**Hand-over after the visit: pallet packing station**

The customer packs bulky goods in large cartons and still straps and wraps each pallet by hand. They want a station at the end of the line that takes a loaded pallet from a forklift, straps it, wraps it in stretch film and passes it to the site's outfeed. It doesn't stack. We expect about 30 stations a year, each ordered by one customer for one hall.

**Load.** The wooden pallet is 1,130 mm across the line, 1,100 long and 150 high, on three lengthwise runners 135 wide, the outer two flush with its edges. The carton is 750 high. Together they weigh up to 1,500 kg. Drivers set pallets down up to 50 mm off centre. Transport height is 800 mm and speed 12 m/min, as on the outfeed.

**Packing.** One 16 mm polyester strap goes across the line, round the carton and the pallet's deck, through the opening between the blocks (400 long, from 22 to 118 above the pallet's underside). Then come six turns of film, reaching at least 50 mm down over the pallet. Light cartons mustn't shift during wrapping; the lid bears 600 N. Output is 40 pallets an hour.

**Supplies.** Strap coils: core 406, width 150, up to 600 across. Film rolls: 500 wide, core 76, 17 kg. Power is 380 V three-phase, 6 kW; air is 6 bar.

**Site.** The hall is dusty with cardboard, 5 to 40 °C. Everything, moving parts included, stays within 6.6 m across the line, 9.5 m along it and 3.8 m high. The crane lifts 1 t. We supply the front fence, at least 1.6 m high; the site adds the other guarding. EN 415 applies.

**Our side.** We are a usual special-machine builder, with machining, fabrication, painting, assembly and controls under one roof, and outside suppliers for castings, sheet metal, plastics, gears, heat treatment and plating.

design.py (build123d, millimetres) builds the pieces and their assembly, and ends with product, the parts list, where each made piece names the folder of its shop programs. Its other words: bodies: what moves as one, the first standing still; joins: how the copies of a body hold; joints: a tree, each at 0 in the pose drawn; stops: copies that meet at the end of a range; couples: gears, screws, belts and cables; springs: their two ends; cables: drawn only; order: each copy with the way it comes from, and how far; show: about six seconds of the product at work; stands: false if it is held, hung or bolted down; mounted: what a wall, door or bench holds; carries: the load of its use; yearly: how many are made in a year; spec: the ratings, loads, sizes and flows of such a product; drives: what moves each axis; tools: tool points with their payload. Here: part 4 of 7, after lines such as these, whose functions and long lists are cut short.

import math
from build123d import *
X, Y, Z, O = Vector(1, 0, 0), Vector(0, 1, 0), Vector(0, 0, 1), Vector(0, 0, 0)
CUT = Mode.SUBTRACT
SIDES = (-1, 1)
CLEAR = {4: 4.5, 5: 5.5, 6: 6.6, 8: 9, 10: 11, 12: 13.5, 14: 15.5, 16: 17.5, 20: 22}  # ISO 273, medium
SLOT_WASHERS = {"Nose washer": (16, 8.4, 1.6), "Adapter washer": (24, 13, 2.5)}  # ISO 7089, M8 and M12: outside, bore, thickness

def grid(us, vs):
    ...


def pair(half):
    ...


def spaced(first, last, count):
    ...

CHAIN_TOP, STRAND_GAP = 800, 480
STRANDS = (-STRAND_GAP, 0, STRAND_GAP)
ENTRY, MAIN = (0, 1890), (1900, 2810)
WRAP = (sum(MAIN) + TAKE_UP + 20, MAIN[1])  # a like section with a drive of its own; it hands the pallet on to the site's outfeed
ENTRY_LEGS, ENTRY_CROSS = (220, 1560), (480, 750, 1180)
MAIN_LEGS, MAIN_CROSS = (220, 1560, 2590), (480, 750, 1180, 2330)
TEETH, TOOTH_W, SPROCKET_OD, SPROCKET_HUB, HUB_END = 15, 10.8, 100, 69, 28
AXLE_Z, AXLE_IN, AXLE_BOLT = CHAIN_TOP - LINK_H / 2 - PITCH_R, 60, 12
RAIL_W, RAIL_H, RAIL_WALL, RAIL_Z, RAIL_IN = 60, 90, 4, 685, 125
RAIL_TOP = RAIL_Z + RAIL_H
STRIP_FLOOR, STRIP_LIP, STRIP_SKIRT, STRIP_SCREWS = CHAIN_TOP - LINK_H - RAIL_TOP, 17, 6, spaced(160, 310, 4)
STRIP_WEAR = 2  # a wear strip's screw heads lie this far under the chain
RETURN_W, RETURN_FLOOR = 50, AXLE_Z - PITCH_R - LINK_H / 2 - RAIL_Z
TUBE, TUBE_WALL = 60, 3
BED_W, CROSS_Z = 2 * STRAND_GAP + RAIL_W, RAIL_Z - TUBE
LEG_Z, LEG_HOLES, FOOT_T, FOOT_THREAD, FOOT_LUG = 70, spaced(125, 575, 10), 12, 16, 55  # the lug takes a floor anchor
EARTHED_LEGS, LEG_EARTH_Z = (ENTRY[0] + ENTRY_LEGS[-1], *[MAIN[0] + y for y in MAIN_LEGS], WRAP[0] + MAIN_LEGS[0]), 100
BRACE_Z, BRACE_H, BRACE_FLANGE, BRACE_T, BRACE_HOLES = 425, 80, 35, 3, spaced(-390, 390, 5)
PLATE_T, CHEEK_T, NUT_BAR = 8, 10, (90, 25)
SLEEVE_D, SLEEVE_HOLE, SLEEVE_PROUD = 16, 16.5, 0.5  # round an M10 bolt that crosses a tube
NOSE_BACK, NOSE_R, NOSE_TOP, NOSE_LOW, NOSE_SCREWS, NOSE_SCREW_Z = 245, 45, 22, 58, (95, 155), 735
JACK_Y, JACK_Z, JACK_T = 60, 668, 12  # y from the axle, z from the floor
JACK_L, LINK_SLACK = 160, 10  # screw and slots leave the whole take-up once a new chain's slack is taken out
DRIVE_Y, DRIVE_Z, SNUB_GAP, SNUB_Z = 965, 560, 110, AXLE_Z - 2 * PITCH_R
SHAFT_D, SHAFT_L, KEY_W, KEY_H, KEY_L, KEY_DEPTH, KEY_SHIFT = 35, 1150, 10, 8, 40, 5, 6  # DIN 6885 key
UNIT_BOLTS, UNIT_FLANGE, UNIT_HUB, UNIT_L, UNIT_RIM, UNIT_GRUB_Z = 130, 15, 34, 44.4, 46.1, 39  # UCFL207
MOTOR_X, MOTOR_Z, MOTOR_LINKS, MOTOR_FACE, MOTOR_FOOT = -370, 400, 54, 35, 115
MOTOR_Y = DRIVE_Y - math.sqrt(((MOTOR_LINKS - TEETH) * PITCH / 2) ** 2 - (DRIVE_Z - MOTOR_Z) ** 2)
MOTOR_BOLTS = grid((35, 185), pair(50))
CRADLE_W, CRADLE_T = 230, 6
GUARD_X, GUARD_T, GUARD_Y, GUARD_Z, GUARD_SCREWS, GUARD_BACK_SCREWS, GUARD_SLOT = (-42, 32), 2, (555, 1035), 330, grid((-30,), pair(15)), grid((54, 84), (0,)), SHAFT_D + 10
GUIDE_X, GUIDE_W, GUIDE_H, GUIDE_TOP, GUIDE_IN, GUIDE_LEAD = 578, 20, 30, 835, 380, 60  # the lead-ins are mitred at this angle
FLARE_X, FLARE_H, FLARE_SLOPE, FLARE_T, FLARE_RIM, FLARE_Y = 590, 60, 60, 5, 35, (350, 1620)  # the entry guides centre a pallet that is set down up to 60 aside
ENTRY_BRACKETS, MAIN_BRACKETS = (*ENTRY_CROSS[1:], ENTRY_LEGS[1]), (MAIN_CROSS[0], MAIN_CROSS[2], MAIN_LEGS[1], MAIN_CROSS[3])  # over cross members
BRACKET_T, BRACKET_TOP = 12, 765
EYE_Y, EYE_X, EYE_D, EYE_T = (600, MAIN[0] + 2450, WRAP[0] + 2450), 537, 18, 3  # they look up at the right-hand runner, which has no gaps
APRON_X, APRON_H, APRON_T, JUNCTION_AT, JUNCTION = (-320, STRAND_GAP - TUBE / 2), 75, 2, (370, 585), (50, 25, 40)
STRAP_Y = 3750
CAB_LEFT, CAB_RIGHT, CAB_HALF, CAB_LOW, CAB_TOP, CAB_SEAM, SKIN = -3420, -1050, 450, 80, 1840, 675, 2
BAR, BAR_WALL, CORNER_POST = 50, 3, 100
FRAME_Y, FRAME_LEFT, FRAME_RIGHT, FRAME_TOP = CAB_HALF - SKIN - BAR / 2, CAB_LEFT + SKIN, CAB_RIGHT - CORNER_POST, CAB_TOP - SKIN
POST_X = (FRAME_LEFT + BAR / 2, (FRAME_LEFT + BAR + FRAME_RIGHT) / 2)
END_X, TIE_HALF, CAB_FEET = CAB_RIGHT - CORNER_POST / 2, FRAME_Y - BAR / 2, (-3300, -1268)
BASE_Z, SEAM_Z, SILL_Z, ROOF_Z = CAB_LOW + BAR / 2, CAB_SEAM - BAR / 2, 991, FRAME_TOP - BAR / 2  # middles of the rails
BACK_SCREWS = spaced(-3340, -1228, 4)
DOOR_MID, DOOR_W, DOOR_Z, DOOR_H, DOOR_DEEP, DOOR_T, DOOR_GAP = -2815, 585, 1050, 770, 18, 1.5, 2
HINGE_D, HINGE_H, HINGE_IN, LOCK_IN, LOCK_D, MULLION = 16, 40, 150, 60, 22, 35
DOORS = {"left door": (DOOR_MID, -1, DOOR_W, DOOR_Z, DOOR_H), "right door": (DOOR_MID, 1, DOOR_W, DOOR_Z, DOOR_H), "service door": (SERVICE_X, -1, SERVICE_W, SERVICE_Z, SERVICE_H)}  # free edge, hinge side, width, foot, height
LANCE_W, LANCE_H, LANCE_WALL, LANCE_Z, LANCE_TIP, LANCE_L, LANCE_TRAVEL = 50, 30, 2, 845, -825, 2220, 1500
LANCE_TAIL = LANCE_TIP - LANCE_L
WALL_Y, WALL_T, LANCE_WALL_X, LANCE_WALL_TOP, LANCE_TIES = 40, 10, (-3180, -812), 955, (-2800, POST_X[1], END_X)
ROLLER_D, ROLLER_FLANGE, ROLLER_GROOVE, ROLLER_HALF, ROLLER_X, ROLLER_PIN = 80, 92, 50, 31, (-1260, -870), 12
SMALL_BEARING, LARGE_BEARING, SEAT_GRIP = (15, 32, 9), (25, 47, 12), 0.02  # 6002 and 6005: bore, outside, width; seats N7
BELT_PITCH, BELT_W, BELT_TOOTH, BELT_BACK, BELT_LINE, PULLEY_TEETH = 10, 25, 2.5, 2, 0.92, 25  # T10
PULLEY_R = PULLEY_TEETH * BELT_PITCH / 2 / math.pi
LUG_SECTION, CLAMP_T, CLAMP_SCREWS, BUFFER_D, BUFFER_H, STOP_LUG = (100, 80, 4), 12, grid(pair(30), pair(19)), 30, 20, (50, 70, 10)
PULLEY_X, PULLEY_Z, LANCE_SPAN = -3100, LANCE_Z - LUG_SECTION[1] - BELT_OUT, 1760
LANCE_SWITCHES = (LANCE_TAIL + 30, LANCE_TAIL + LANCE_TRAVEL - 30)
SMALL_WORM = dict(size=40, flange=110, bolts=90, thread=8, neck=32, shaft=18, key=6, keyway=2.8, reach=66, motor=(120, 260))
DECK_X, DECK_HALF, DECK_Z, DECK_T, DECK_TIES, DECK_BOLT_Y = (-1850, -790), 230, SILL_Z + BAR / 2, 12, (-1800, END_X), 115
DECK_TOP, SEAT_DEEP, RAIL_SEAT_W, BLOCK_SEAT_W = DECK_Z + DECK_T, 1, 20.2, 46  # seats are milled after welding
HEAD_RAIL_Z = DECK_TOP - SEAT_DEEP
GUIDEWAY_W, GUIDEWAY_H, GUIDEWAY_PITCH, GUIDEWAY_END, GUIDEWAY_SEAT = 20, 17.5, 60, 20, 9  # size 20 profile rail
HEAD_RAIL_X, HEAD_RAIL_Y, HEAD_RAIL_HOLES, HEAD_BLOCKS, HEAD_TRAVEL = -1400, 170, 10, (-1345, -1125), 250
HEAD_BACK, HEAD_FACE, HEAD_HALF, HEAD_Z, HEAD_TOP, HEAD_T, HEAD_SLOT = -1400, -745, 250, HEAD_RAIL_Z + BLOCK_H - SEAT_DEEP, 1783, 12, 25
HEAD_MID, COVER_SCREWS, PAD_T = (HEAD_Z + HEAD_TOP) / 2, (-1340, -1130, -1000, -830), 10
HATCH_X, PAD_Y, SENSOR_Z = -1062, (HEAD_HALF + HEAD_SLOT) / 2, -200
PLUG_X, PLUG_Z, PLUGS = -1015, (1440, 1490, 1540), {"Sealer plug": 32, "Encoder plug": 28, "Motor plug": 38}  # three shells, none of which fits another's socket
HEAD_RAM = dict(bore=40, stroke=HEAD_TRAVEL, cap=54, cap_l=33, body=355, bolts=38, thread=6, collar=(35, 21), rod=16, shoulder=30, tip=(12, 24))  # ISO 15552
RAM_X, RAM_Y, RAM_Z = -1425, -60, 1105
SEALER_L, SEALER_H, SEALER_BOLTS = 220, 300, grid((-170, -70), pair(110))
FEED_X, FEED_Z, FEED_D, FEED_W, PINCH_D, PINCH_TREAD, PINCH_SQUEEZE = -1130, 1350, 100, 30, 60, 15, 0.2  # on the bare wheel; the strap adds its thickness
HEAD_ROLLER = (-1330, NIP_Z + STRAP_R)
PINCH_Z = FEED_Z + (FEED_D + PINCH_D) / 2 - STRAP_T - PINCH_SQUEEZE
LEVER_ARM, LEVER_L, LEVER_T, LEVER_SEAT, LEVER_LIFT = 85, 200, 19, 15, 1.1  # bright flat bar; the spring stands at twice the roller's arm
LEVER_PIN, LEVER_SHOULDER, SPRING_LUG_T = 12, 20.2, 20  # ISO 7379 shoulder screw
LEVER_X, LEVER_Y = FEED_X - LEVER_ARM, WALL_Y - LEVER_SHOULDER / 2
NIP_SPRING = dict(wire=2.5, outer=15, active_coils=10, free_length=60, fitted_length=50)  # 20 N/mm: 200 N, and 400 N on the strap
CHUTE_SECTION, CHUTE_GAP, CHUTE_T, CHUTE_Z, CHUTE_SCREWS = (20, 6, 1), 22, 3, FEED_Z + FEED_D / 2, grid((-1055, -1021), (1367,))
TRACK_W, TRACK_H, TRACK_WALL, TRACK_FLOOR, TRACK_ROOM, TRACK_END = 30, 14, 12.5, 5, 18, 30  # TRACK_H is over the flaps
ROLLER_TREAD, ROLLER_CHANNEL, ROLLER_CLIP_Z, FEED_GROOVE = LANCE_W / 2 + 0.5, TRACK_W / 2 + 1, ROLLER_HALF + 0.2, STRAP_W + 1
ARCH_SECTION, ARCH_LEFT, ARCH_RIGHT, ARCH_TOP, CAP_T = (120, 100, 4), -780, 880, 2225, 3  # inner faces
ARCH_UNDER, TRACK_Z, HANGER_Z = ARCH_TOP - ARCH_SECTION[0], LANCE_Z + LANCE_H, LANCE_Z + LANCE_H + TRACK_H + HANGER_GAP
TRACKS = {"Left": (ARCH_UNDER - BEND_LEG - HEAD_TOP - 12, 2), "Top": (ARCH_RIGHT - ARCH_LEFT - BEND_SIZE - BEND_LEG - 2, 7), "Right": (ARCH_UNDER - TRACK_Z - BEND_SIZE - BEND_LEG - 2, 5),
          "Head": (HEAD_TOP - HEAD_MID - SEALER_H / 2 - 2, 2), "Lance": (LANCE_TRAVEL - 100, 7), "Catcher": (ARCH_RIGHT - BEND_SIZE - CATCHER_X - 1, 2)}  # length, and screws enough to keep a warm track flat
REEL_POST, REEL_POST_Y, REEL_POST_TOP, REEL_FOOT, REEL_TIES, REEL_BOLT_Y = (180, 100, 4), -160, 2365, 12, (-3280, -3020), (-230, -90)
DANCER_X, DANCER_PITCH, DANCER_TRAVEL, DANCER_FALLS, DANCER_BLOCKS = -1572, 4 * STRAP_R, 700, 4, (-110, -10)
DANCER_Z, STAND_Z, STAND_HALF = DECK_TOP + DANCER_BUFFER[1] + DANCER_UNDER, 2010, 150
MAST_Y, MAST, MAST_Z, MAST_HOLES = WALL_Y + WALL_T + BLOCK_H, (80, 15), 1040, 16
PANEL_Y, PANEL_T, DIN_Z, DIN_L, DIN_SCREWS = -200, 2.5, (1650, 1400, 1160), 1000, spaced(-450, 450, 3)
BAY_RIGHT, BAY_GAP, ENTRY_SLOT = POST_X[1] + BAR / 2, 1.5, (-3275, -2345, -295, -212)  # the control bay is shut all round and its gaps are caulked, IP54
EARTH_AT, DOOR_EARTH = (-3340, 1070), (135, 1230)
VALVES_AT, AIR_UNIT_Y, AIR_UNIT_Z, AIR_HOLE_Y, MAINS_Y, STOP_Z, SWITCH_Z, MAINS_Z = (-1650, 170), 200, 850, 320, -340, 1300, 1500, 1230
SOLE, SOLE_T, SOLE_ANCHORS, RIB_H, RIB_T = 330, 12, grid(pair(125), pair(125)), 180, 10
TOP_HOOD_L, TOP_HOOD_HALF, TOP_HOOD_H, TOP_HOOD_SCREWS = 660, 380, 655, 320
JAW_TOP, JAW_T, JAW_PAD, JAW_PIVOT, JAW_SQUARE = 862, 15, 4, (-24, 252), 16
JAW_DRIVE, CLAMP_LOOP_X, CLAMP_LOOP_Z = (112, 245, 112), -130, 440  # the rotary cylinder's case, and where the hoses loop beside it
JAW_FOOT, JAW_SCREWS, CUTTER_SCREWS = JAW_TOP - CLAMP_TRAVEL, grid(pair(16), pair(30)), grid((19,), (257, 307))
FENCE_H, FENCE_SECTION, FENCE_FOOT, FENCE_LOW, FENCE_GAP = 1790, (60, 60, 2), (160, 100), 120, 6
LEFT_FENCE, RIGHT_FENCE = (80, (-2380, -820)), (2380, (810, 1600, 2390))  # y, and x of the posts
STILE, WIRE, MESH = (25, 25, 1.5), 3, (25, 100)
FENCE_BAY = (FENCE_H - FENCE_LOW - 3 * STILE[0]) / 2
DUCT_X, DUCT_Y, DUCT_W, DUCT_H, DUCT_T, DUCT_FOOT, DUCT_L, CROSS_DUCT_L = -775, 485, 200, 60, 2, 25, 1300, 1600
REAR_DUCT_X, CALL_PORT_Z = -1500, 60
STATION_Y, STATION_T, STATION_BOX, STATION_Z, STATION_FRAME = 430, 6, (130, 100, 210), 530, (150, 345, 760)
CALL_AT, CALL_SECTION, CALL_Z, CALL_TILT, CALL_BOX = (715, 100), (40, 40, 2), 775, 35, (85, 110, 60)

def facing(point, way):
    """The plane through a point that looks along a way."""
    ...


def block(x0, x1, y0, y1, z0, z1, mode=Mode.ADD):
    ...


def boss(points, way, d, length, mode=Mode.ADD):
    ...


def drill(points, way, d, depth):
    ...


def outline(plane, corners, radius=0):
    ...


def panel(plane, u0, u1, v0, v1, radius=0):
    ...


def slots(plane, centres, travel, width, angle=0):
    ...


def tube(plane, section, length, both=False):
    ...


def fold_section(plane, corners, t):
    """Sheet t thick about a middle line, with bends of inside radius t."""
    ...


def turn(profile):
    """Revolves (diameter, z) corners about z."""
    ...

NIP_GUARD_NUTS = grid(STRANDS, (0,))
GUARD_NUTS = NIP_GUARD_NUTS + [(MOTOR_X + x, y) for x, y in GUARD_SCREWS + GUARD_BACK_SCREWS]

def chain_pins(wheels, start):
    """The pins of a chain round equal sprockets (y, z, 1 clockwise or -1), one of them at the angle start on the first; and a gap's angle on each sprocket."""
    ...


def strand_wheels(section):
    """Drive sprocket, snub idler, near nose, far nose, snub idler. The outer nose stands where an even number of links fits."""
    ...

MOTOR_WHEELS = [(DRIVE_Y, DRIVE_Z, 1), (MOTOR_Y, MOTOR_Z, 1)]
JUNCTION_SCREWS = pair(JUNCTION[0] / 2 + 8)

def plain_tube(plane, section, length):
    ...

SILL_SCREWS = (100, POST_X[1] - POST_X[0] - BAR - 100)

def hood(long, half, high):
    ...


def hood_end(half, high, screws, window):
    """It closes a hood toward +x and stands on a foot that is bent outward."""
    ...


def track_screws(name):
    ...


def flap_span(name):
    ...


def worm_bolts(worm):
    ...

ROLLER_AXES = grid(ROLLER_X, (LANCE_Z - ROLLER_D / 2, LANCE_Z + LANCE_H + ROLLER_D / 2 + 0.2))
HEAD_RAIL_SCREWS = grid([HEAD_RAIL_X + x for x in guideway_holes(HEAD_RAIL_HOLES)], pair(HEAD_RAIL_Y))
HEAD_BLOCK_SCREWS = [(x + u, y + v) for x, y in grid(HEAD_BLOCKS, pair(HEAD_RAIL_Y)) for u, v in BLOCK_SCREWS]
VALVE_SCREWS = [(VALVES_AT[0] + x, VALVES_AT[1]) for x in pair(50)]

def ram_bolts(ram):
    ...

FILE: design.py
def make_jaw_actuator():
    """Its face lies on z = 0."""
    with BuildPart() as body:
        wide, long, deep = JAW_DRIVE
        extrude(panel(Plane.XY, *pair(wide / 2), *pair(long / 2), 8), -deep)
        drill([O], -Z, 24.1, 60)
        drill([(0, 0, -20)], -Z, 36.1, 20.1)
        drill([(u, v, 0) for u, v in JAW_SCREWS], -Z, 8, 14)
    return body.part


def make_jaw_shaft():
    with BuildPart() as shaft:
        shoulder = WALL_T + 1
        turn([(0, shoulder), (24, shoulder), (24, -20.05), (36, -20.05), (36, -40.05), (24, -40.05), (24, -59), (0, -59)])
        block(*pair(JAW_SQUARE / 2), *pair(JAW_SQUARE / 2), shoulder, shoulder + JAW_T - 0.5)
        drill([(0, 0, shoulder + JAW_T - 0.5)], -Z, 8, 19)
    return shaft.part


def make_film_cutter():
    """On the fixed jaw, toward the load. The closing jaw draws the web onto its hot wire; its back is a nozzle bar that blows the tail against the load."""
    with BuildPart() as cutter:
        x, y, wire = CUTTER_SCREWS[0][0], -45, -6
        block(x - 11, x + 11, y - 10, -JAW_T, JAW_FOOT - 100, JAW_FOOT - 20)
        boss([(x, y, JAW_FOOT - 20)], Z, 16, JAW_TOP - JAW_FOOT + 20)
        for z in (JAW_FOOT - 10, JAW_TOP - 6):
            block(wire - 2, x, y - 3, y + 3, z, z + 6)
        boss([(wire, y, JAW_FOOT - 5)], Z, 1.5, JAW_TOP - JAW_FOOT)
        drill([(x - 8, y, z) for z in spaced(JAW_FOOT + 40, JAW_TOP - 40, 6)], X, 2, 4)
        drill([(u, -JAW_T, v) for u, v in CUTTER_SCREWS], -Y, CLEAR[6], 40)
    return cutter.part


def make_top_hood():
    return hood(TOP_HOOD_L, TOP_HOOD_HALF, TOP_HOOD_H)


def make_top_hood_end():
    return hood_end(TOP_HOOD_HALF, TOP_HOOD_H, TOP_HOOD_SCREWS, (*pair(70), 170, 215))


# ---------------------------------------------------------------- fences, floor duct and operator's fittings


def make_fence_post():
    return plain_tube(Plane.XY, FENCE_SECTION, FENCE_H - SOLE_T)


def make_fence_foot():
    with BuildPart() as foot:
        extrude(panel(Plane.XY, *pair(FENCE_FOOT[0] / 2), *pair(FENCE_FOOT[1] / 2), 10), SOLE_T)
        drill([(x, 0, 0) for x in FOOT_ANCHORS], Z, CLEAR[12], SOLE_T)
    return foot.part


FOOT_ANCHORS = pair(FENCE_FOOT[0] / 2 - 22)


def make_panel_clamp(closed):
    """A collar round the post with a jaw on each side for a panel's stile; the upper one is the post's cap. Its own clamping screws are not drawn"""
    with BuildPart() as clamp:
        half, jaw = FENCE_SECTION[0] / 2, STILE[0] / 2
        extrude(panel(Plane.XY, *pair(half + 5), *pair(half + 5), 8), -50 - 5 * closed)
        block(*pair(half + FENCE_GAP + 18), *pair(jaw + 4), -42, -18)
        for side in SIDES:
            block(side * (half + FENCE_GAP), side * 2 * half, *pair(jaw), -60, 0, CUT)
        extrude(panel(Plane.XY.offset(-5 * closed), *pair(half), *pair(half), 2 * FENCE_SECTION[2]), -60, mode=CUT)
    return clamp.part


def panel_opening(fence):
    return fence[1][1] - fence[1][0] - FENCE_SECTION[0] - 2 * FENCE_GAP - 2 * STILE[0]


def make_fence_stile():
    return plain_tube(Plane.XY, STILE, FENCE_H - FENCE_LOW)


def make_wide_fence_rail():
    return plain_tube(Plane.YZ, STILE, panel_opening(LEFT_FENCE))


def make_narrow_fence_rail():
    return plain_tube(Plane.YZ, STILE, panel_opening(RIGHT_FENCE))


def make_mesh(fence):
    wide = panel_opening(fence)
    uprights, crossings = round(wide / MESH[0]), round(FENCE_BAY / MESH[1])
    with BuildPart() as upright:
        boss([(0, -WIRE / 2, 0)], Z, WIRE, FENCE_BAY)
    with BuildPart() as crossing:
        boss([(0, WIRE / 2, 0)], X, WIRE, wide)
    wires = [upright.part.solid().moved(Pos(wide * k / uprights, 0, 0)) for k in range(1, uprights)] + [crossing.part.solid().moved(Pos(0, 0, FENCE_BAY * k / crossings)) for k in range(1, crossings)]
    return Part(Compound(wires).wrapped)


def floor_duct(length):
    """A hat section along y."""
    with BuildPart() as duct:
        t, half = DUCT_T, (DUCT_W - DUCT_T) / 2
        right = [(half, DUCT_H - t / 2), (half, t / 2), (half + DUCT_FOOT, t / 2)]
        extrude(fold_section(Plane.XZ, [(-x, z) for x, z in right[::-1]] + right, t), length, dir=Y)
        drill([(x, y, 0) for x, y in duct_screws(length)], Z, CLEAR[6], t)
        extrude(slots(Plane.YZ.offset(DUCT_W / 2), [(DUCT_W / 2, DUCT_H / 2)], 60, 30), -t, mode=CUT)
    return duct.part


def duct_screws(length):
    return [((DUCT_W + DUCT_FOOT) / 2 + 1, 200), (-(DUCT_W + DUCT_FOOT) / 2 - 1, length - 200)]


def make_side_duct():
    return floor_duct(DUCT_L)


def make_cross_duct():
    return floor_duct(CROSS_DUCT_L)


def make_station_frame():
    """It is welded to the right-hand rail and carries the local control box on its back."""
    with BuildPart() as frame:
        wide, low, top = STATION_FRAME
        extrude(outline(Plane.XZ, [(0, RAIL_Z + 5), (45, RAIL_Z - 40), (45, low), (45 + wide, low), (45 + wide, top), (0, top)], 3), -STATION_T)
        extrude(panel(Plane.XZ, 80, 160, low + 45, STATION_Z + 15, 6), -STATION_T, mode=CUT)
        drill([(x, 0, z) for x, z in STATION_SCREWS], Y, CLEAR[6], STATION_T)
    return frame.part


STATION_SCREWS = grid((80, 160), (STATION_Z + 45, STATION_Z + STATION_BOX[2]))
STATION_BUTTONS = (STATION_Z + 70, STATION_Z + 110, STATION_Z + 155)


def make_station_box():
    with BuildPart() as box:
        wide, deep, high = STATION_BOX
        extrude(panel(Plane.XZ, 120 - wide / 2, 120 + wide / 2, STATION_Z + 30, STATION_Z + high + 15, 8), -deep)
        block(122 - wide / 2, 118 + wide / 2, 14, deep - 2, STATION_Z + 36, STATION_Z + high + 9, CUT)
        drill([(x, 0, z) for x, z in STATION_SCREWS], Y, 6, 12)
        drill([(120 + wide / 2, deep / 2, z) for z in STATION_BUTTONS], -X, 22, 2)
        drill([(120, deep / 2, STATION_Z + 30)], Z, 16, 6)
    return box.part


def make_call_post():
    """Its top is cut at the slope of the box."""
    with BuildPart() as post:
        tube(Plane.XY, CALL_SECTION, CALL_Z + 30 - SOLE_T)
        split(bisect_by=Plane(Pos(0, 0, CALL_Z - SOLE_T) * Rot(0, CALL_TILT, 0)), keep=Keep.BOTTOM)
        drill([(0, CALL_SECTION[1] / 2, CALL_PORT_Z - SOLE_T)], -Y, 16, CALL_SECTION[2])
    return post.part


def make_call_plate():
    with BuildPart() as plate:
        extrude(panel(Plane.XY, *pair(CALL_BOX[0] / 2), *pair(CALL_BOX[1] / 2), 6), CAP_T)
        drill([(0, y, 0) for y in pair(42)], Z, CLEAR[5], CAP_T)
        drill([O], Z, 16, CAP_T)
    return plate.part


def make_call_box_base():
    with BuildPart() as base:
        extrude(panel(Plane.XY, *pair(CALL_BOX[0] / 2), *pair(CALL_BOX[1] / 2), 6), CALL_BOX[2] / 2)
        drill([(0, y, 0) for y in pair(42)], Z, 5, 16)
    return base.part


def make_call_box_lid():
    with BuildPart() as lid:
        extrude(panel(Plane.XY, *pair(CALL_BOX[0] / 2), *pair(CALL_BOX[1] / 2), 6), CALL_BOX[2] / 2 + 10)
        boss([(0, y, CALL_BOX[2] / 2 + 10) for y in pair(25)], Z, 28, 14)
    return lid.part


# ---------------------------------------------------------------- layout: every copy, in the order in which it is fitted

PLACES, BODIES, FASTENERS = {}, {"frame": []}, {}
ORDER, JOINS, JOINTS, COUPLES, STOPS, SPRINGS = [], [], [], [], [], []
MOUNTED = []  # what M12 floor anchors hold (M6 for the ducts); the anchors are not drawn
BENCH = [ORDER]  # where steps go: the order itself, or a group that is being built aside


def copy(piece, place, body="frame"):
    PLACES.setdefault(piece, []).append(place)
    name = f"{piece}-{len(PLACES[piece])}"
    BODIES.setdefault(body, []).append(name)
    return name


def step(names, way=None, travel=100, **words):
    BENCH[-1].append({"put": list(names), **({"from": tuple(way), "travel": travel} if way and "path" not in words else {}), **words})
    return names


def put(piece, place, way=None, travel=100, body="frame", **words):
    return step([copy(piece, place, body)], way, travel, **words)[0]


def put_all(piece, places, way, travel=100, body="frame", **words):
    return step([copy(piece, place, body) for place in places], way, travel, **words)


def join(how, name, *others):
    JOINS.extend([name, other, how] for other in others)
    return name


def weld(name, *others):
    """MAG fillet welds; skins, hoods and mesh are stitched, stainless is TIG welded, and earth studs are stud welded."""
    return join("weld", name, *others)


def begin_group():
    BENCH.append([])


def end_group(name, way, travel, **words):
    steps = BENCH.pop()
    BENCH[-1].append({"group": name, "steps": steps})
    step([f"@{name}"], way, travel, **words)


def at(point, way, spin=0):
    """The place that turns a piece's z along a way."""
    return facing(point, way).location * Rot(0, 0, spin)


def fasten(kind, d, length, points, way, body="frame", travel=None, locked=None, **words):
    """Screws or nuts that bear at the points and come from the way. All but nuts and button screws carry a patch of thread lock, unless locked says otherwise."""
    standard = {"Bolt": "ISO4017", "Cap screw": "ISO4762", "Button screw": "ISO7380", "Countersunk screw": "ISO10642", "Set screw": "ISO4026", "Nut": "ISO4032"}[kind]
    size, locked = f"M{d}x{length}" if length else f"M{d}", kind not in ("Nut", "Button screw") if locked is None else locked
    piece = f"{kind} {size}{', thread lock' * locked}"
    FASTENERS[piece] = {"bought": f"{standard} {size}", "finish": "zinc steel" if kind in ("Bolt", "Nut") else "blackened steel"}
    return put_all(piece, [at(point, way) for point in points], way, travel or (length or 2 * d) + 5, body, **words)


def on_washers(piece, points, way, body="frame"):
    """Lays washers over slots, and gives the points at which heads or nuts bear on them."""
    put_all(piece, [at(point, way) for point in points], way, 25, body)
    return [Vector(point) + way * SLOT_WASHERS[piece][2] for point in points]


def set_rivet_nuts(d, points, way, host, body="frame"):
    join("crimp", host, *put_all(f"Rivet nut M{d}", [at(point, way) for point in points], way, 20, body))


def bolt_through(d, length, points, way, grip, body="frame", kind="Bolt", **nuts_way):
    fasten(kind, d, length, points, way, body)
    fasten("Nut", d, 0, [Vector(point) - way * grip for point in points], -way, body, **nuts_way)


def bolt_across(sleeve, section, points, way, plate, *out, **words):
    """M10 bolts through a plate and a tube (its width and wall), with a sleeve under each nut; out: the sleeves' way to the open."""
    fasten("Bolt", 10, 80, points, way, **words)
    put_all(sleeve, [at(Vector(point) - way * (plate + section[1]), -way) for point in points], None, path=[tuple(-way * 85), *map(tuple, out)])
    fasten("Nut", 10, 0, [Vector(point) - way * (plate + section[0] + SLEEVE_PROUD) for point in points], -way)


def hinge(name, point, axis, on="frame", **words):
    JOINTS.append({"name": name, "type": "hinge", "on": on, "moves": name, "at": tuple(point), "axis": tuple(axis), **words})


def slide(name, point, axis, travel, on="frame", **words):
    JOINTS.append({"name": name, "type": "slide", "on": on, "moves": name, "at": tuple(point), "axis": tuple(axis), "range": list(travel), **words})


def stand_on_feet(points):
    fasten("Nut", FOOT_THREAD, 0, points, -Z)
    MOUNTED.extend(put_all("Levelling foot", [Pos(x, y, 0) for x, y, _ in points], -Z, 90))

def lay_bed(label, section, legs, crosses, brackets):
    """The welded bed of one section, on its feet."""
    y0, long = section
    members = {y: copy("Drive cross member" if y in ENTRY_CROSS[1:] else "Cross member", Pos(0, y0 + y, CROSS_Z + TUBE / 2)) for y in sorted(legs + crosses)}
    first, *others = members.values()
    step([first], Z)
    rails = put_all(f"{label} rail", [Pos(x, y0 + RAIL_IN, RAIL_Z) for x in STRANDS], Z)
    step(others, -Z)
    for rail in rails:
        weld(rail, *members.values())
    for (x, rail), (end, inward) in grid(zip(STRANDS, rails), ((y0, 1), (y0 + long, -1))):
        weld(rail, *put_all("Nut bar", [Pos(x + u, end + inward * (AXLE_IN + sum(NOSE_SCREWS) / 2), NOSE_SCREW_Z) for u in pair(RAIL_W / 2 - RAIL_WALL - PLATE_T / 2)], -inward * Y, 110))
    for x, y in grid(pair(STRAND_GAP), legs):
        leg = weld(put("Leg", Pos(x, y0 + y, LEG_Z), -Z, 30), members[y])
        weld(put("Foot plate", Pos(x, y0 + y, LEG_Z), -Z, 30), leg)
        if x < 0 and y0 + y in EARTHED_LEGS:
            weld(put("Earth stud", at((-BED_W / 2, y0 + y, LEG_EARTH_Z), -X), -X, 20), leg)
    for (x, rail), side in grid(zip(STRANDS, rails), SIDES):
        weld(put("Drive cheek", Pos(x + side * (RAIL_W + CHEEK_T) / 2, y0 + DRIVE_Y, DRIVE_Z), side * X, 30), rail)
    weld(put("Motor cradle", Pos(MOTOR_X + MOTOR_FACE, y0 + MOTOR_Y, MOTOR_Z + MOTOR_FOOT), -Z, 150), *[members[y] for y in ENTRY_CROSS[:2]])
    for side, rail in zip(SIDES, rails[::2]):
        flip = Rot(0, 0, 90 - 90 * side)
        held = put_all("Entry bracket" if section == ENTRY else "Guide bracket", [Pos(0, y0 + y, 0) * flip for y in brackets], side * X, 30)
        if section == ENTRY:
            held.append(put("Entry wing", Pos(0, FLARE_Y[0], 0) * flip, side * X, 70))
            guide = Pos(0, FLARE_Y[0] + BRACKET_T / 2 if side > 0 else FLARE_Y[1], 0)
        else:
            guide = Pos(side * GUIDE_X, y0 + (GUIDE_IN if side > 0 else long - GUIDE_IN), GUIDE_TOP - GUIDE_H / 2)
        weld(rail, *held)
        weld(put(f"{label} guide", guide * flip, Z, 80), *held)
    weld(rails[-1], *put_all("Eye bracket", [Pos(BED_W / 2, y, BRACKET_TOP) for y in EYE_Y if 0 < y - y0 < long], X, 120))
    if section == ENTRY:
        weld(put("Station frame", Pos(BED_W / 2, STATION_Y, 0), X), rails[-1])
        weld(put("Apron", Pos(0, legs[0] - 15, CROSS_Z), -Y), members[legs[0]])
    set_rivet_nuts(6, [(x, y0 + crosses[2], RAIL_Z) for x in STRANDS], Z, members[crosses[2]])
    for y, nuts in zip(crosses[1:], (GUARD_NUTS, NIP_GUARD_NUTS)):
        set_rivet_nuts(5, [(x, y0 + y + v, CROSS_Z) for x, v in nuts], -Z, members[y])
    stand_on_feet([(x, y0 + y, LEG_Z - FOOT_T) for x, y in grid(pair(STRAND_GAP), legs)])


def lay_conveyor(zone, label, section, legs, crosses, brackets):
    y0, long = section
    drive, motor, wheels = f"{zone} conveyor", f"{zone} motor", strand_wheels(section)
    gaps, outer, cheek = chain_pins(wheels, -90)[1], RAIL_W / 2 + PLATE_T, RAIL_W / 2 + CHEEK_T
    lay_bed(label, section, legs, crosses, brackets)
    put_all(f"{label} return strip", [Pos(x, y0 + crosses[2] - TUBE / 2, RAIL_Z) for x in STRANDS], -Y if section == ENTRY else Y, long)
    fasten("Countersunk screw", 6, 20, [(x, y0 + crosses[2], RAIL_Z + RETURN_FLOOR) for x in STRANDS], Z)
    put_all(f"{label} wear strip", [Pos(x, y0 + RAIL_IN, RAIL_TOP) for x in STRANDS], Z, 30)
    bolt_through(6, 20, [(x, y0 + RAIL_IN + y, RAIL_TOP + STRIP_FLOOR - STRIP_WEAR) for x, y in grid(STRANDS, STRIP_SCREWS)], Z, STRIP_FLOOR - STRIP_WEAR + RAIL_WALL, kind="Countersunk screw")

    # Noses; those at one end of each section are take-ups
    for inward, (axle, _, _), end in ((1, wheels[2], y0), (-1, wheels[3], y0 + long)):
        turned, take_up = Rot(0, 0, 90 - 90 * inward), (inward > 0) == (section == ENTRY)
        for x in STRANDS:
            if take_up:
                begin_group()
            plates = [put("Nose plate", Pos(x + side * (RAIL_W + PLATE_T) / 2, y0 + axle, AXLE_Z) * turned, side * X, 20) for side in SIDES]
            if take_up:
                weld(put("Jack bridge", Pos(x, y0 + axle, JACK_Z) * turned * Pos(0, JACK_Y, 0), -Z, 40), *plates)
                end_group(f"{zone} take-up {x}", -inward * Y, 300)
        for side in SIDES:
            seats = [(x + side * outer, end + inward * (AXLE_IN + y), NOSE_SCREW_Z) for x, y in grid(STRANDS, NOSE_SCREWS)]
            fasten("Bolt", 8, 25, on_washers("Nose washer", seats, side * X), side * X)
        if take_up:
            tip = y0 + (legs[0] if inward > 0 else legs[-1]) - inward * TUBE / 2
            fasten("Nut", 12, 0, [(x, y0 + axle + inward * JACK_Y, JACK_Z) for x in STRANDS], -inward * Y)
            fasten("Bolt", 12, JACK_L, [(x, tip - inward * JACK_L, JACK_Z) for x in STRANDS], -inward * Y, locked=False)
    idlers = {}
    for (k, way), x in grid(((1, -Z), (2, Z), (3, Z), (4, -Z)), STRANDS):
        point = Vector(x, y0 + wheels[k][0], wheels[k][1])
        name = f"{zone} idler {len(idlers) + 1}"
        idlers[name] = (step([copy("Idler sprocket", at(point, X, gaps[k]), name), copy("Idler bearing", at(point, X))], way, 200)[0], x, wheels[k][2])
        hinge(name, point, -X)
    for length, half, axles in ((90, outer, wheels[2:4]), (100, cheek, wheels[1::3])):
        bolt_through(AXLE_BOLT, length, [(x - half, y0 + y, z) for x, (y, z, _) in grid(STRANDS, axles)], -X, 2 * half)

    # The shaft is built up on the bench and rises into the cheeks
    centre, sprockets = Vector(0, y0 + DRIVE_Y, DRIVE_Z), {}
    shaft, units = Pos(centre) * Rot(180, 0, 0), [(0, 1), (STRAND_GAP, 1), (-STRAND_GAP, -1)]
    begin_group()
    put("Drive shaft", shaft, body=drive)
    for x, side in ((0, 1), (MOTOR_X, -1), *units[1:]):
        put("Shaft key", shaft * Pos(x + KEY_SHIFT, 0, SHAFT_D / 2 - KEY_DEPTH), -Z, 20, drive)
        sprockets[x] = put("Drive sprocket", at(centre + X * x, X, -90), side * X, SHAFT_L / 2 - side * x + 50, drive)
        fasten("Set screw", 8, 16, [centre + Vector(x + HUB_END - 6, 0, SHAFT_D / 2 + 16)], Z, drive)
        if (x, side) in units:
            seat = centre + X * (x + side * cheek)
            step([copy("Bearing housing", at(seat, side * X)), copy("Bearing insert", at(seat, side * X, -90 * side), drive)], side * X, SHAFT_L / 2 - side * x + 20)
            fasten("Set screw", 8, 8, [seat + Vector(side * UNIT_GRUB_Z, 0, -SHAFT_D / 2 - 8)], -Z, drive)
    end_group(f"{zone} shaft", -Z, 200)
    for x, side in units:
        fasten("Bolt", 14, 30, [centre + Vector(x + side * (cheek + UNIT_FLANGE), y, 0) for y in pair(UNIT_BOLTS / 2)], side * X)
    hinge(drive, centre, -X)
    put("Guard back", Pos(MOTOR_X, y0 + GUARD_Y[0], GUARD_Z), -Z, 300)
    fasten("Button screw", 5, 12, [(MOTOR_X + x, y0 + crosses[1], CROSS_Z - GUARD_T) for x, _ in GUARD_BACK_SCREWS], -Z)

    face, gap = Vector(MOTOR_X + MOTOR_FACE, y0 + MOTOR_Y, MOTOR_Z), chain_pins(MOTOR_WHEELS, -90)[1][1]
    gap = (gap + 102) % (360 / TEETH) - 102
    begin_group()
    step([copy("Conveyor gearmotor", Pos(face)), copy("Conveyor motor shaft", at(face, X, gap) * Rot(180, 0, 0), motor)])
    wheel = at(face - X * MOTOR_FACE, X, gap)
    pinion = put("Drive sprocket", wheel, -X, 70, motor)
    grub = Vector(0, -math.cos(math.radians(gap)), -math.sin(math.radians(gap)))
    fasten("Set screw", 8, 16, [wheel.position + X * (HUB_END - 6) + grub * (SHAFT_D / 2 + 16)], grub, motor)
    end_group(f"{zone} gearmotor", -Z, 200)
    fasten("Bolt", 12, 25, on_washers("Adapter washer", [face + Vector(x, y, MOTOR_FOOT + CRADLE_T) for x, y in MOTOR_BOLTS], Z), Z)
    hinge(motor, face, -X)
    chain = put("Motor chain", at((MOTOR_X, y0, 0), X), in_place="threaded")
    COUPLES.append({"follows": motor, "drive": drive, "between": [pinion, sprockets[MOTOR_X]], "belt": chain})
    chains = {x: put(f"{label} chain", at((x, y0, 0), X), in_place="threaded") for x in STRANDS}
    for name, (idler, x, hand) in idlers.items():
        COUPLES.append({"follows": name, "drive": drive, "between": [idler, sprockets[x]], "belt": chains[x], "crossed": hand < 0})
    put("Chain guard", Pos(MOTOR_X, y0 + GUARD_Y[0], GUARD_Z), None, path=[(0, -280, 0), (-400, 0, 0)])
    fasten("Button screw", 5, 12, [(MOTOR_X + x, y0 + crosses[1] + y, CROSS_Z - GUARD_T) for x, y in GUARD_SCREWS], -Z, travel=CROSS_Z - GUARD_Z + 30)
    put_all("Nip guard", [Pos(centre + X * x) for x in STRANDS], -Z, 200)
    fasten("Button screw", 5, 12, [(x, y0 + y, CROSS_Z - GUARD_T) for x, y in grid(STRANDS, crosses[1:3])], -Z)
    put_all("Brace", [Pos(0, y0 + y - TUBE / 2, BRACE_Z) for y in legs], -Y, 50)
    for x in pair(STRAND_GAP):
        bolt_across("Leg sleeve", (TUBE, TUBE_WALL), [(x, y0 + y - TUBE / 2 - BRACE_T, BRACE_Z) for y in legs], -Y, BRACE_T, X * x)


def lay_eyes():
    put_all("Photo-eye", [at((EYE_X, y, BRACKET_TOP), Z) for y in EYE_Y], Z, 70)
    put_all("Eye nut", [at((EYE_X, y, BRACKET_TOP - EYE_T), -Z) for y in EYE_Y], -Z, 70)
    box = Vector(JUNCTION_AT[0], ENTRY_LEGS[0] - 15, JUNCTION_AT[1])
    put("Junction box", Pos(box), -Y)
    bolt_through(5, 12, [box + Vector(x, -3, 0) for x in JUNCTION_SCREWS], -Y, 3 + APRON_T, kind="Button screw")


lay_conveyor("main", "Main", MAIN, MAIN_LEGS, MAIN_CROSS, MAIN_BRACKETS)
lay_conveyor("entry", "Entry", ENTRY, ENTRY_LEGS, ENTRY_CROSS, ENTRY_BRACKETS)
lay_conveyor("wrap", "Main", WRAP, MAIN_LEGS, MAIN_CROSS, MAIN_BRACKETS)
lay_eyes()


def spot(x, y, z):
    """A point of the strapper."""
    return Vector(x, STRAP_Y + y, z)


def there(x, y, z):
    return Pos(spot(x, y, z))


def door_earth(name):
    edge, side, wide, *_ = DOORS[name]
    return spot(edge + side * (wide - DOOR_EARTH[0]), DOOR_T - CAB_HALF - DOOR_GAP - DOOR_DEEP, DOOR_EARTH[1])


def lay_cabinet():
    """The welded frame with its fixed skins, and the wall that carries the lance."""
    rails, posts, corners, sills = {}, {}, {}, {}
    for side in SIDES:
        y = side * FRAME_Y
        corners[side] = put("Corner post", there(END_X, y, CAB_LOW), Z)
        for piece, z, post in (("Base rail", BASE_Z, None), ("Long rail", SEAM_Z, "Lower post"), ("Back rail" if side > 0 else "Long rail", ROOF_Z, "Upper post")):
            below = max((level for s, level in rails if s == side), default=None)
            standing = put_all(post, [there(x, y, below + BAR / 2) for x in POST_X], Z) if post else []
            rails[side, z] = weld(put(piece, there(FRAME_LEFT, y, z), Z), corners[side], *standing)
            if post:
                weld(rails[side, below], *standing)
                posts[side] = standing
        for k, x in enumerate(POST_X):
            sills[side, k] = weld(put("Back sill" if side > 0 else "Sill rail", there(x + BAR / 2, y, SILL_Z), side * Y), posts[side][k], [*posts[side], corners[side]][k + 1])
        for x in CAB_FEET:
            weld(put("Foot plate", there(x, y, CAB_LOW), -Z, 30), rails[side, BASE_Z])
    ties = {}
    for z, xs in ((BASE_Z, (POST_X[0], END_X)), (SEAM_Z, (POST_X[0], *LANCE_TIES)), (SILL_Z, (*POST_X, *DECK_TIES)), (ROOF_Z, (*POST_X, *REEL_TIES, *DECK_TIES))):
        for x in xs:
            piece = "Reel tie" if x in REEL_TIES else "Deck tie" if x in DECK_TIES and z == SILL_Z else "Shelf tie" if (x, z) == (END_X, ROOF_Z) else "Tie"
            ends = [corners[s] if x == END_X else rails[s, z] if z != SILL_Z else posts[s][POST_X.index(x)] if x in POST_X else sills[s, 1] for s in SIDES]
            ties[x, z] = weld(put(piece, there(x, 0, z), Z, 60), *ends)
        if z == SEAM_Z:
            wall = weld(put("Lance wall", there(LANCE_WALL_X[0], WALL_Y, CAB_SEAM), Z, 1300), *[ties[x, z] for x in LANCE_TIES])
            for x, way in LANCE_STOPS:
                weld(put("Stop lug", Plane(spot(x, WALL_Y, LANCE_Z - LUG_SECTION[1] / 2), x_dir=Y.cross(way), z_dir=way).location, -Y), wall)
        if z == SILL_Z:
            floor = weld(put("Bay floor", there(FRAME_LEFT, PANEL_Y, DECK_Z), None, path=[(0, 60, 0), (0, 0, 900)]), sills[-1, 0], *[ties[x, z] for x in POST_X])
            plate = weld(put("Mounting panel", there(DOOR_MID, PANEL_Y, DECK_Z), Z, 900), *[ties[x, z] for x in POST_X])
    weld(plate, *[ties[x, ROOF_Z] for x in POST_X])
    mast_rail = weld(put("Mast rail", there(DECK_TIES[0] + BAR / 2, MAST_Y + MAST[1] + BAR / 2, ROOF_Z), Z, 60), *[ties[x, ROOF_Z] for x in DECK_TIES])
    weld(put("Dancer mast", there(DANCER_X, MAST_Y, MAST_Z), Z, 850), mast_rail)
    weld(put("Bay side", there(BAY_RIGHT - 2 * BAR_WALL - SKIN, PANEL_Y, DECK_Z + SKIN), X), plate, floor, posts[-1][1])
    weld(put("Bay top", there(POST_X[0] + BAR / 2, PANEL_Y, FRAME_TOP), None, path=[(0, -10, 0), (0, 0, -150), (0, -300, 0)]), plate)
    for side in SIDES:
        weld(put("Lower skin", there(FRAME_LEFT, side * (CAB_HALF - SKIN / 2), CAB_LOW), side * Y), rails[side, BASE_Z], rails[side, SEAM_Z])
    front = weld(put("Front skin", there(FRAME_LEFT, SKIN / 2 - CAB_HALF, CAB_SEAM - 8), -Y), rails[-1, SEAM_Z], rails[-1, ROOF_Z])
    weld(put("Left skin", there(CAB_LEFT, 0, CAB_LOW), -X), ties[POST_X[0], BASE_Z], ties[POST_X[0], ROOF_Z])
    weld(put("Right skin", there(CAB_RIGHT, 0, CAB_LOW), X, path=[(270, 0, 0), (0, -1000, 0)]), *corners.values())
    roof = weld(put("Roof", there(CAB_LEFT, 0, FRAME_TOP), Z, 200), rails[-1, ROOF_Z], rails[1, ROOF_Z])
    weld(put("Roller stand", there(DANCER_X, WALL_Y, STAND_Z), Z), roof)
    for name, (edge, side, wide, foot, high) in DOORS.items():
        axis = spot(edge + side * (wide + HINGE_D / 2 + 4), -CAB_HALF - DOOR_GAP - DOOR_DEEP, foot)
        middle = Vector(edge + side * (wide / 2 + 2), axis.Y, foot + high / 2)
        halves = [(copy("Hinge pin", Pos(axis + Z * z)), copy("Hinge socket" if side < 0 else "Hinge socket right", Pos(axis + Z * z), name)) for z in (HINGE_IN, high - HINGE_IN)]
        for pin, socket in halves:
            step([pin, socket], -Y)
            weld(pin, front)
        begin_group()
        door = put("Door" if edge == DOOR_MID else "Service door", Pos(middle) * Rot(0, 90 - 90 * side, 0), body=name)
        weld(put("Earth stud", at(door_earth(name), Y), Y, 30, name), door)
        end_group(name, -Y, 60)
        weld(door, *[socket for _, socket in halves])
        hinge(name, axis, side * Z, range=[0, 110], after={f"{name} lock": 90})
        DOOR_LOCKS.append((name, middle + X * side * (LOCK_IN - wide / 2), side))
    weld(put("Earth stud", at(spot(EARTH_AT[0], PANEL_Y, EARTH_AT[1]), -Y), -Y, 20), plate)
    set_rivet_nuts(6, [spot(x, CAB_HALF - SKIN, ROOF_Z) for x in BACK_SCREWS], Y, rails[1, ROOF_Z])
    for k, post in enumerate(POST_X):
        set_rivet_nuts(6, [spot(post + BAR / 2 + x, CAB_HALF - SKIN, SILL_Z) for x in SILL_SCREWS], Y, sills[1, k])
    stand_on_feet([spot(x, y, CAB_LOW - FOOT_T) for x, y in grid(CAB_FEET, pair(FRAME_Y))])


def lay_roller(name, point, piece="Guide roller", on="frame", **words):
    """A guide roller with its bearings on a pin, screwed to a wall that stands behind it."""
    place, wide = at(point, -Y), SMALL_BEARING[2]
    begin_group()
    put("Roller pin", place, body=on)
    for side in SIDES:
        seat = place * Pos(0, 0, -ROLLER_HALF if side < 0 else ROLLER_HALF - wide)
        outer, _ = step([copy("Small bearing outer ring", seat, name), copy("Small bearing inner ring", seat, on)], -Y, 80)
        if side < 0:
            roller = put(piece, place, -Y, 80, name)
        join("press", outer, roller)
    put("Small circlip", place * Pos(0, 0, ROLLER_CLIP_Z), -Y, 10, on)
    end_group(name, -Y, 100, **words)
    fasten("Nut", ROLLER_PIN, 0, [point + Y * (WALL_Y + WALL_T)], Y, on)
    hinge(name, point, Y, on)
    return roller


def lay_worm_drive(label, wheel, place, name, on="frame", spin=0, **words):
    """A small worm gearmotor behind a wall, with a wheel on its shaft; place is the wheel's."""
    way, face = (place * Pos(Z)).position - place.position, place * Pos(0, 0, -WALL_Y - WALL_T)
    motor = step([copy(f"{label} gearmotor", face * Rot(0, 0, spin), on), copy(f"{label} motor shaft", face, name)], -way, 80, **words)
    fasten("Cap screw", 8, 20, [(place * Pos(u, v, -WALL_Y)).position for u, v in worm_bolts(SMALL_WORM)], way, on)
    driven, grub = put(wheel, place, way, 60, name), (place * Pos(-X)).position - place.position
    fasten("Set screw", 6, 12, [(place * Pos(0, 0, 18 - WALL_Y)).position + grub * (SMALL_WORM["shaft"] / 2 + 12)], grub, name)
    hinge(name, place.position, way, on)
    return motor, driven


def lay_idler(wheel, core, place, name, on="frame"):
    way = (place * Pos(Z)).position - place.position
    idler = step([copy(wheel, place, name), copy(core, place, on)], way, 50)[0]
    fasten("Bolt", 12, 90, [place.position + way * 20], way, on)
    fasten("Nut", 12, 0, on_washers("Adapter washer", [place.position - way * (WALL_Y + WALL_T)], -way, on), -way, on)
    hinge(name, place.position, way, on)
    return idler


def lay_belt(label, place, span, lug, lug_place, axis, hand, on="frame", spin=0, **words):
    """Gearmotor, pulley, idler and belt of a slide; place is the pulley's, with x toward the idler."""
    motor, pulley = lay_worm_drive(label, "Drive pulley", place, f"{axis} pulley", on, spin, **words)
    idler = lay_idler("Idler pulley", "Idler pulley core", place * Pos(span, 0, 0), f"{axis} idler", on)
    belt = put(f"{label} belt", place, body=on, in_place="threaded")  # endless: it is laid round pulley and idler before the idler's bolt goes in
    inward = (lug_place * Pos(-Z)).position - lug_place.position
    put("Belt clamp", lug_place, body=axis, path=[tuple(inward * 5), (0, -80, 0)])
    bolt_through(6, 25, [(lug_place * Pos(x, y, -BELT_BACK - CLAMP_T)).position for x, y in CLAMP_SCREWS], inward, BELT_BACK + CLAMP_T + LUG_SECTION[2], axis, "Cap screw")
    COUPLES.append({"follows": f"{axis} pulley", "drive": axis, "ratio": hand * math.degrees(1 / PULLEY_R), "between": [pulley, lug], "belt": belt})
    COUPLES.append({"follows": f"{axis} idler", "drive": f"{axis} pulley", "between": [idler, pulley], "belt": belt})
    return motor


def lay_track(name, start, along, opening, body="frame", screw=10):
    place = Plane(start, x_dir=along, z_dir=opening).location
    track = put(f"{name} track", place, opening, 20, body)
    fasten("Countersunk screw", 4, screw, [start + along * x + opening * TRACK_FLOOR for x in track_screws(name)], opening, body)
    join("snap", track, *put_all(f"{name} flap", [place * Pos(sum(flap_span(name)) / 2, 0, 0) * Rot(0, 0, angle) for angle in (0, 180)], opening, 10, body))


def lay_lance():
    lower = [lay_roller(f"lance roller {k + 1}", spot(x, 0, z), "Support roller") for k, (x, z) in enumerate(ROLLER_AXES[::2])]
    switches = [spot(x, WALL_Y, LANCE_Z + LANCE_H / 2) for x in LANCE_SWITCHES]
    put_all("Proximity switch", [at(point, -Y) for point in switches], -Y, 70)
    put_all("Eye nut", [at(point + Y * WALL_T, Y) for point in switches], Y, 70)
    buffers = [put("Buffer", at(spot(x, 0, LANCE_Z - LUG_SECTION[1] / 2), way), way, 15) for x, way in LANCE_STOPS]
    lug_place = there(LANCE_TAIL + LUG_SECTION[0] / 2, 0, LANCE_Z - LUG_SECTION[1])
    begin_group()
    lance = put("Lance", there(LANCE_TIP, 0, LANCE_Z + LANCE_H / 2), body="lance")
    lug = weld(put("Lance lug", lug_place, -Z, body="lance"), lance)
    set_rivet_nuts(4, [spot(LANCE_TIP - x, 0, TRACK_Z) for x in track_screws("Lance")], Z, lance, "lance")
    lay_track("Lance", spot(LANCE_TIP, 0, TRACK_Z), -X, Z, "lance", 16)
    end_group("lance", None, 0, path=[(0, 0, 10), (0, -100, 0), (2100, 0, 0)])
    for k, (x, z) in enumerate(ROLLER_AXES[1::2]):
        lay_roller(f"lance roller {k + 3}", spot(x, 0, z), path=[(0, 0, 200), (800, 0, 0)])
    COUPLES.extend({"follows": f"lance roller {k + 1}", "drive": "lance", "between": [roller, lance], "friction": True} for k, roller in enumerate(lower))
    motor = lay_belt("Lance", at(spot(PULLEY_X, 0, PULLEY_Z), -Y), LANCE_SPAN, lug, lug_place, "lance", -1, spin=90, path=[(0, 100, 0), (0, 0, 400), (0, 500, 0)])
    STOPS.extend({"joint": "lance", "at": end, "between": [lug, buffer]} for buffer, end in zip(buffers, (0, LANCE_TRAVEL)))
    slide("lance", spot(ROLLER_X[0], 0, LANCE_Z + LANCE_H / 2), X, (0, LANCE_TRAVEL))
    return motor


def lay_nip(wall):
    """The chute, and the pinch roller on its sprung lever."""
    foot, pivot, axle = spot(LEVER_X + 2 * LEVER_ARM, LEVER_Y, PINCH_Z + LEVER_SEAT), spot(LEVER_X, LEVER_Y, PINCH_Z), spot(FEED_X, 0, PINCH_Z)
    lug = weld(put("Spring lug", Pos(foot + Y * (WALL_Y - LEVER_Y - SPRING_LUG_T / 2)), -Y, body="head"), wall)
    begin_group()
    bracket = put("Chute bracket", there(sum(x for x, _ in CHUTE_SCREWS) / 2, 0, CHUTE_Z - CHUTE_SECTION[1] / 2), body="head")
    weld(put("Strap chute", there(FEED_X + CHUTE_GAP, 0, CHUTE_Z), Z, body="head"), bracket)
    end_group("chute", -Y, 300)
    fasten("Button screw", 5, 12, [spot(x, WALL_Y - CHUTE_T, z) for x, z in CHUTE_SCREWS], -Y, "head", locked=True)
    lever = put("Pinch lever", Pos(pivot), -Y, 300, "pinch lever")
    put("Shoulder screw", at(spot(LEVER_X, WALL_Y - LEVER_SHOULDER, PINCH_Z), -Y), -Y, 50, "head")
    spring, top = put("Nip spring", Pos(foot), -Y, body="head"), foot + Z * NIP_SPRING["fitted_length"]
    fasten("Cap screw", 8, 80, [top + Z * 14], Z, "pinch lever")
    roller = step([copy("Pinch roller", at(axle, -Y), "pinch roller"), copy("Pinch roller core", at(axle, -Y), "pinch lever")], -Y, 50)[0]
    fasten("Bolt", 12, 55, [axle - Y * 20], -Y, "pinch lever")
    hinge("pinch lever", pivot, -Y, "head", range=[0, LEVER_LIFT])
    hinge("pinch roller", axle, -Y, "pinch lever")
    STOPS.append({"joint": "pinch lever", "at": LEVER_LIFT, "between": [lever, lug]})
    SPRINGS.append({"copy": spring, "from": ["head", tuple(top)], "to": ["pinch lever", tuple(foot)]})
    return roller


def lay_head():
    begin_group()
    deck = put("Deck", there(DECK_X[1], 0, DECK_Z))
    weld(put("Cylinder bracket", there(RAM_X, RAM_Y, RAM_Z), Z), deck)
    weld(put("Bend hanger", there(ARCH_LEFT, 0, HANGER_Z), X), deck)
    ram = step([copy("Head cylinder", at(spot(RAM_X, RAM_Y, RAM_Z), X)), copy("Head piston rod", at(spot(RAM_X, RAM_Y, RAM_Z), X), "head")], -X)
    fasten("Cap screw", 6, 20, [spot(RAM_X + WALL_T, RAM_Y + y, RAM_Z + z) for y, z in ram_bolts(HEAD_RAM)], X)
    put_all("Head rail", [there(HEAD_RAIL_X, y, HEAD_RAIL_Z) for y in pair(HEAD_RAIL_Y)], Z)
    fasten("Cap screw", 5, 16, [spot(x, y, HEAD_RAIL_Z + GUIDEWAY_SEAT) for x, y in HEAD_RAIL_SCREWS], Z)
    put_all("Head rail block", [there(x, y, HEAD_RAIL_Z) for x, y in grid(HEAD_BLOCKS, pair(HEAD_RAIL_Y))], X, 620, "head")
    put("Valve block", there(*VALVES_AT, DECK_TOP), Z)
    fasten("Cap screw", 5, 30, [spot(x, y, DECK_TOP + 20) for x, y in VALVE_SCREWS], Z)
    end_group("deck", X, 1200)
    bolt_across("Tie sleeve", (BAR, BAR_WALL), [spot(x, y, DECK_TOP) for x, y in grid(DECK_TIES, pair(DECK_BOLT_Y))], Z, DECK_T, X * 1200, path=[(0, 0, 250), (1200, 0, 0)])

    begin_group()
    carriage = put("Head carriage", there(HEAD_BACK, 0, HEAD_Z), body="head")
    wall = weld(put("Head wall", there(HEAD_BACK + 10, WALL_Y, HEAD_Z + HEAD_T), Z, body="head"), carriage)
    weld(put("Rod lug", there(RAM_X + HEAD_RAM["shoulder"], RAM_Y, RAM_Z), Z, body="head"), carriage)
    top = weld(put("Head top", there(HEAD_BACK, 0, HEAD_TOP - HEAD_T), Z, body="head"), wall)
    starts = (HEAD_Z, HEAD_TOP - TRACKS["Head"][0])
    for z, plate in zip(starts, (carriage, top)):
        weld(put("Track spine", there(ARCH_LEFT, 0, z), X, body="head"), wall, plate)
    for z in starts:
        lay_track("Head", spot(ARCH_LEFT, 0, z), Z, X, "head")
    put("Sealing head", there(ARCH_LEFT, 0, HEAD_MID), -Y, 300, "head")
    fasten("Cap screw", 8, 20, [spot(ARCH_LEFT + x, WALL_Y + WALL_T, HEAD_MID + z) for x, z in SEALER_BOLTS], Y, "head")
    lay_roller("head roller", spot(HEAD_ROLLER[0], 0, HEAD_ROLLER[1]), on="head", path=[(0, -100, 0), (-300, 0, 0), (0, 700, 0)])
    pinch = lay_nip(wall)
    motor, wheel = lay_worm_drive("Feed", "Feed wheel", at(spot(FEED_X, 0, FEED_Z), -Y), "strap feed", "head", 90)
    COUPLES.append({"follows": "pinch roller", "drive": "strap feed", "between": [pinch, wheel], "friction": True})
    end_group("head", X, 800)
    fasten("Cap screw", 5, 16, [spot(x, y, HEAD_Z + HEAD_T) for x, y in HEAD_BLOCK_SCREWS], Z, "head")
    put("Rod nut", at(spot(RAM_X + HEAD_RAM["shoulder"] + HEAD_T, RAM_Y, RAM_Z), X), X, 20, "head")
    put("Head hatch", there(HEAD_BACK, -HEAD_HALF, HEAD_MID), X, 700, "head")
    for side, piece in zip(SIDES, ("Near head cover", "Far head cover")):
        begin_group()
        cover = put(piece, there(HEAD_FACE, 0, HEAD_MID), body="head")
        join("glue", put("Contact pad", there(HEAD_FACE, side * PAD_Y, HEAD_MID), X, 30, "head"), cover)
        through_wall("Load sensor", spot(HEAD_FACE, side * PAD_Y, HEAD_MID + SENSOR_Z), X, nut="Eye nut", body="head")
        for plug, z in zip(PLUGS, PLUG_Z) if side < 0 else ():
            through_wall(plug, spot(PLUG_X, -HEAD_HALF, z), -Y, body="head")
        end_group(piece.lower(), X, 700)
        fasten("Button screw", 5, 12, [spot(x, side * HEAD_HALF, z) for x, z in grid(COVER_SCREWS, (HEAD_Z + HEAD_T / 2, HEAD_TOP - HEAD_T / 2))], side * Y, "head")
    slide("head", spot(HEAD_BLOCKS[0], 0, HEAD_Z), X, (0, HEAD_TRAVEL))
    return ram, motor
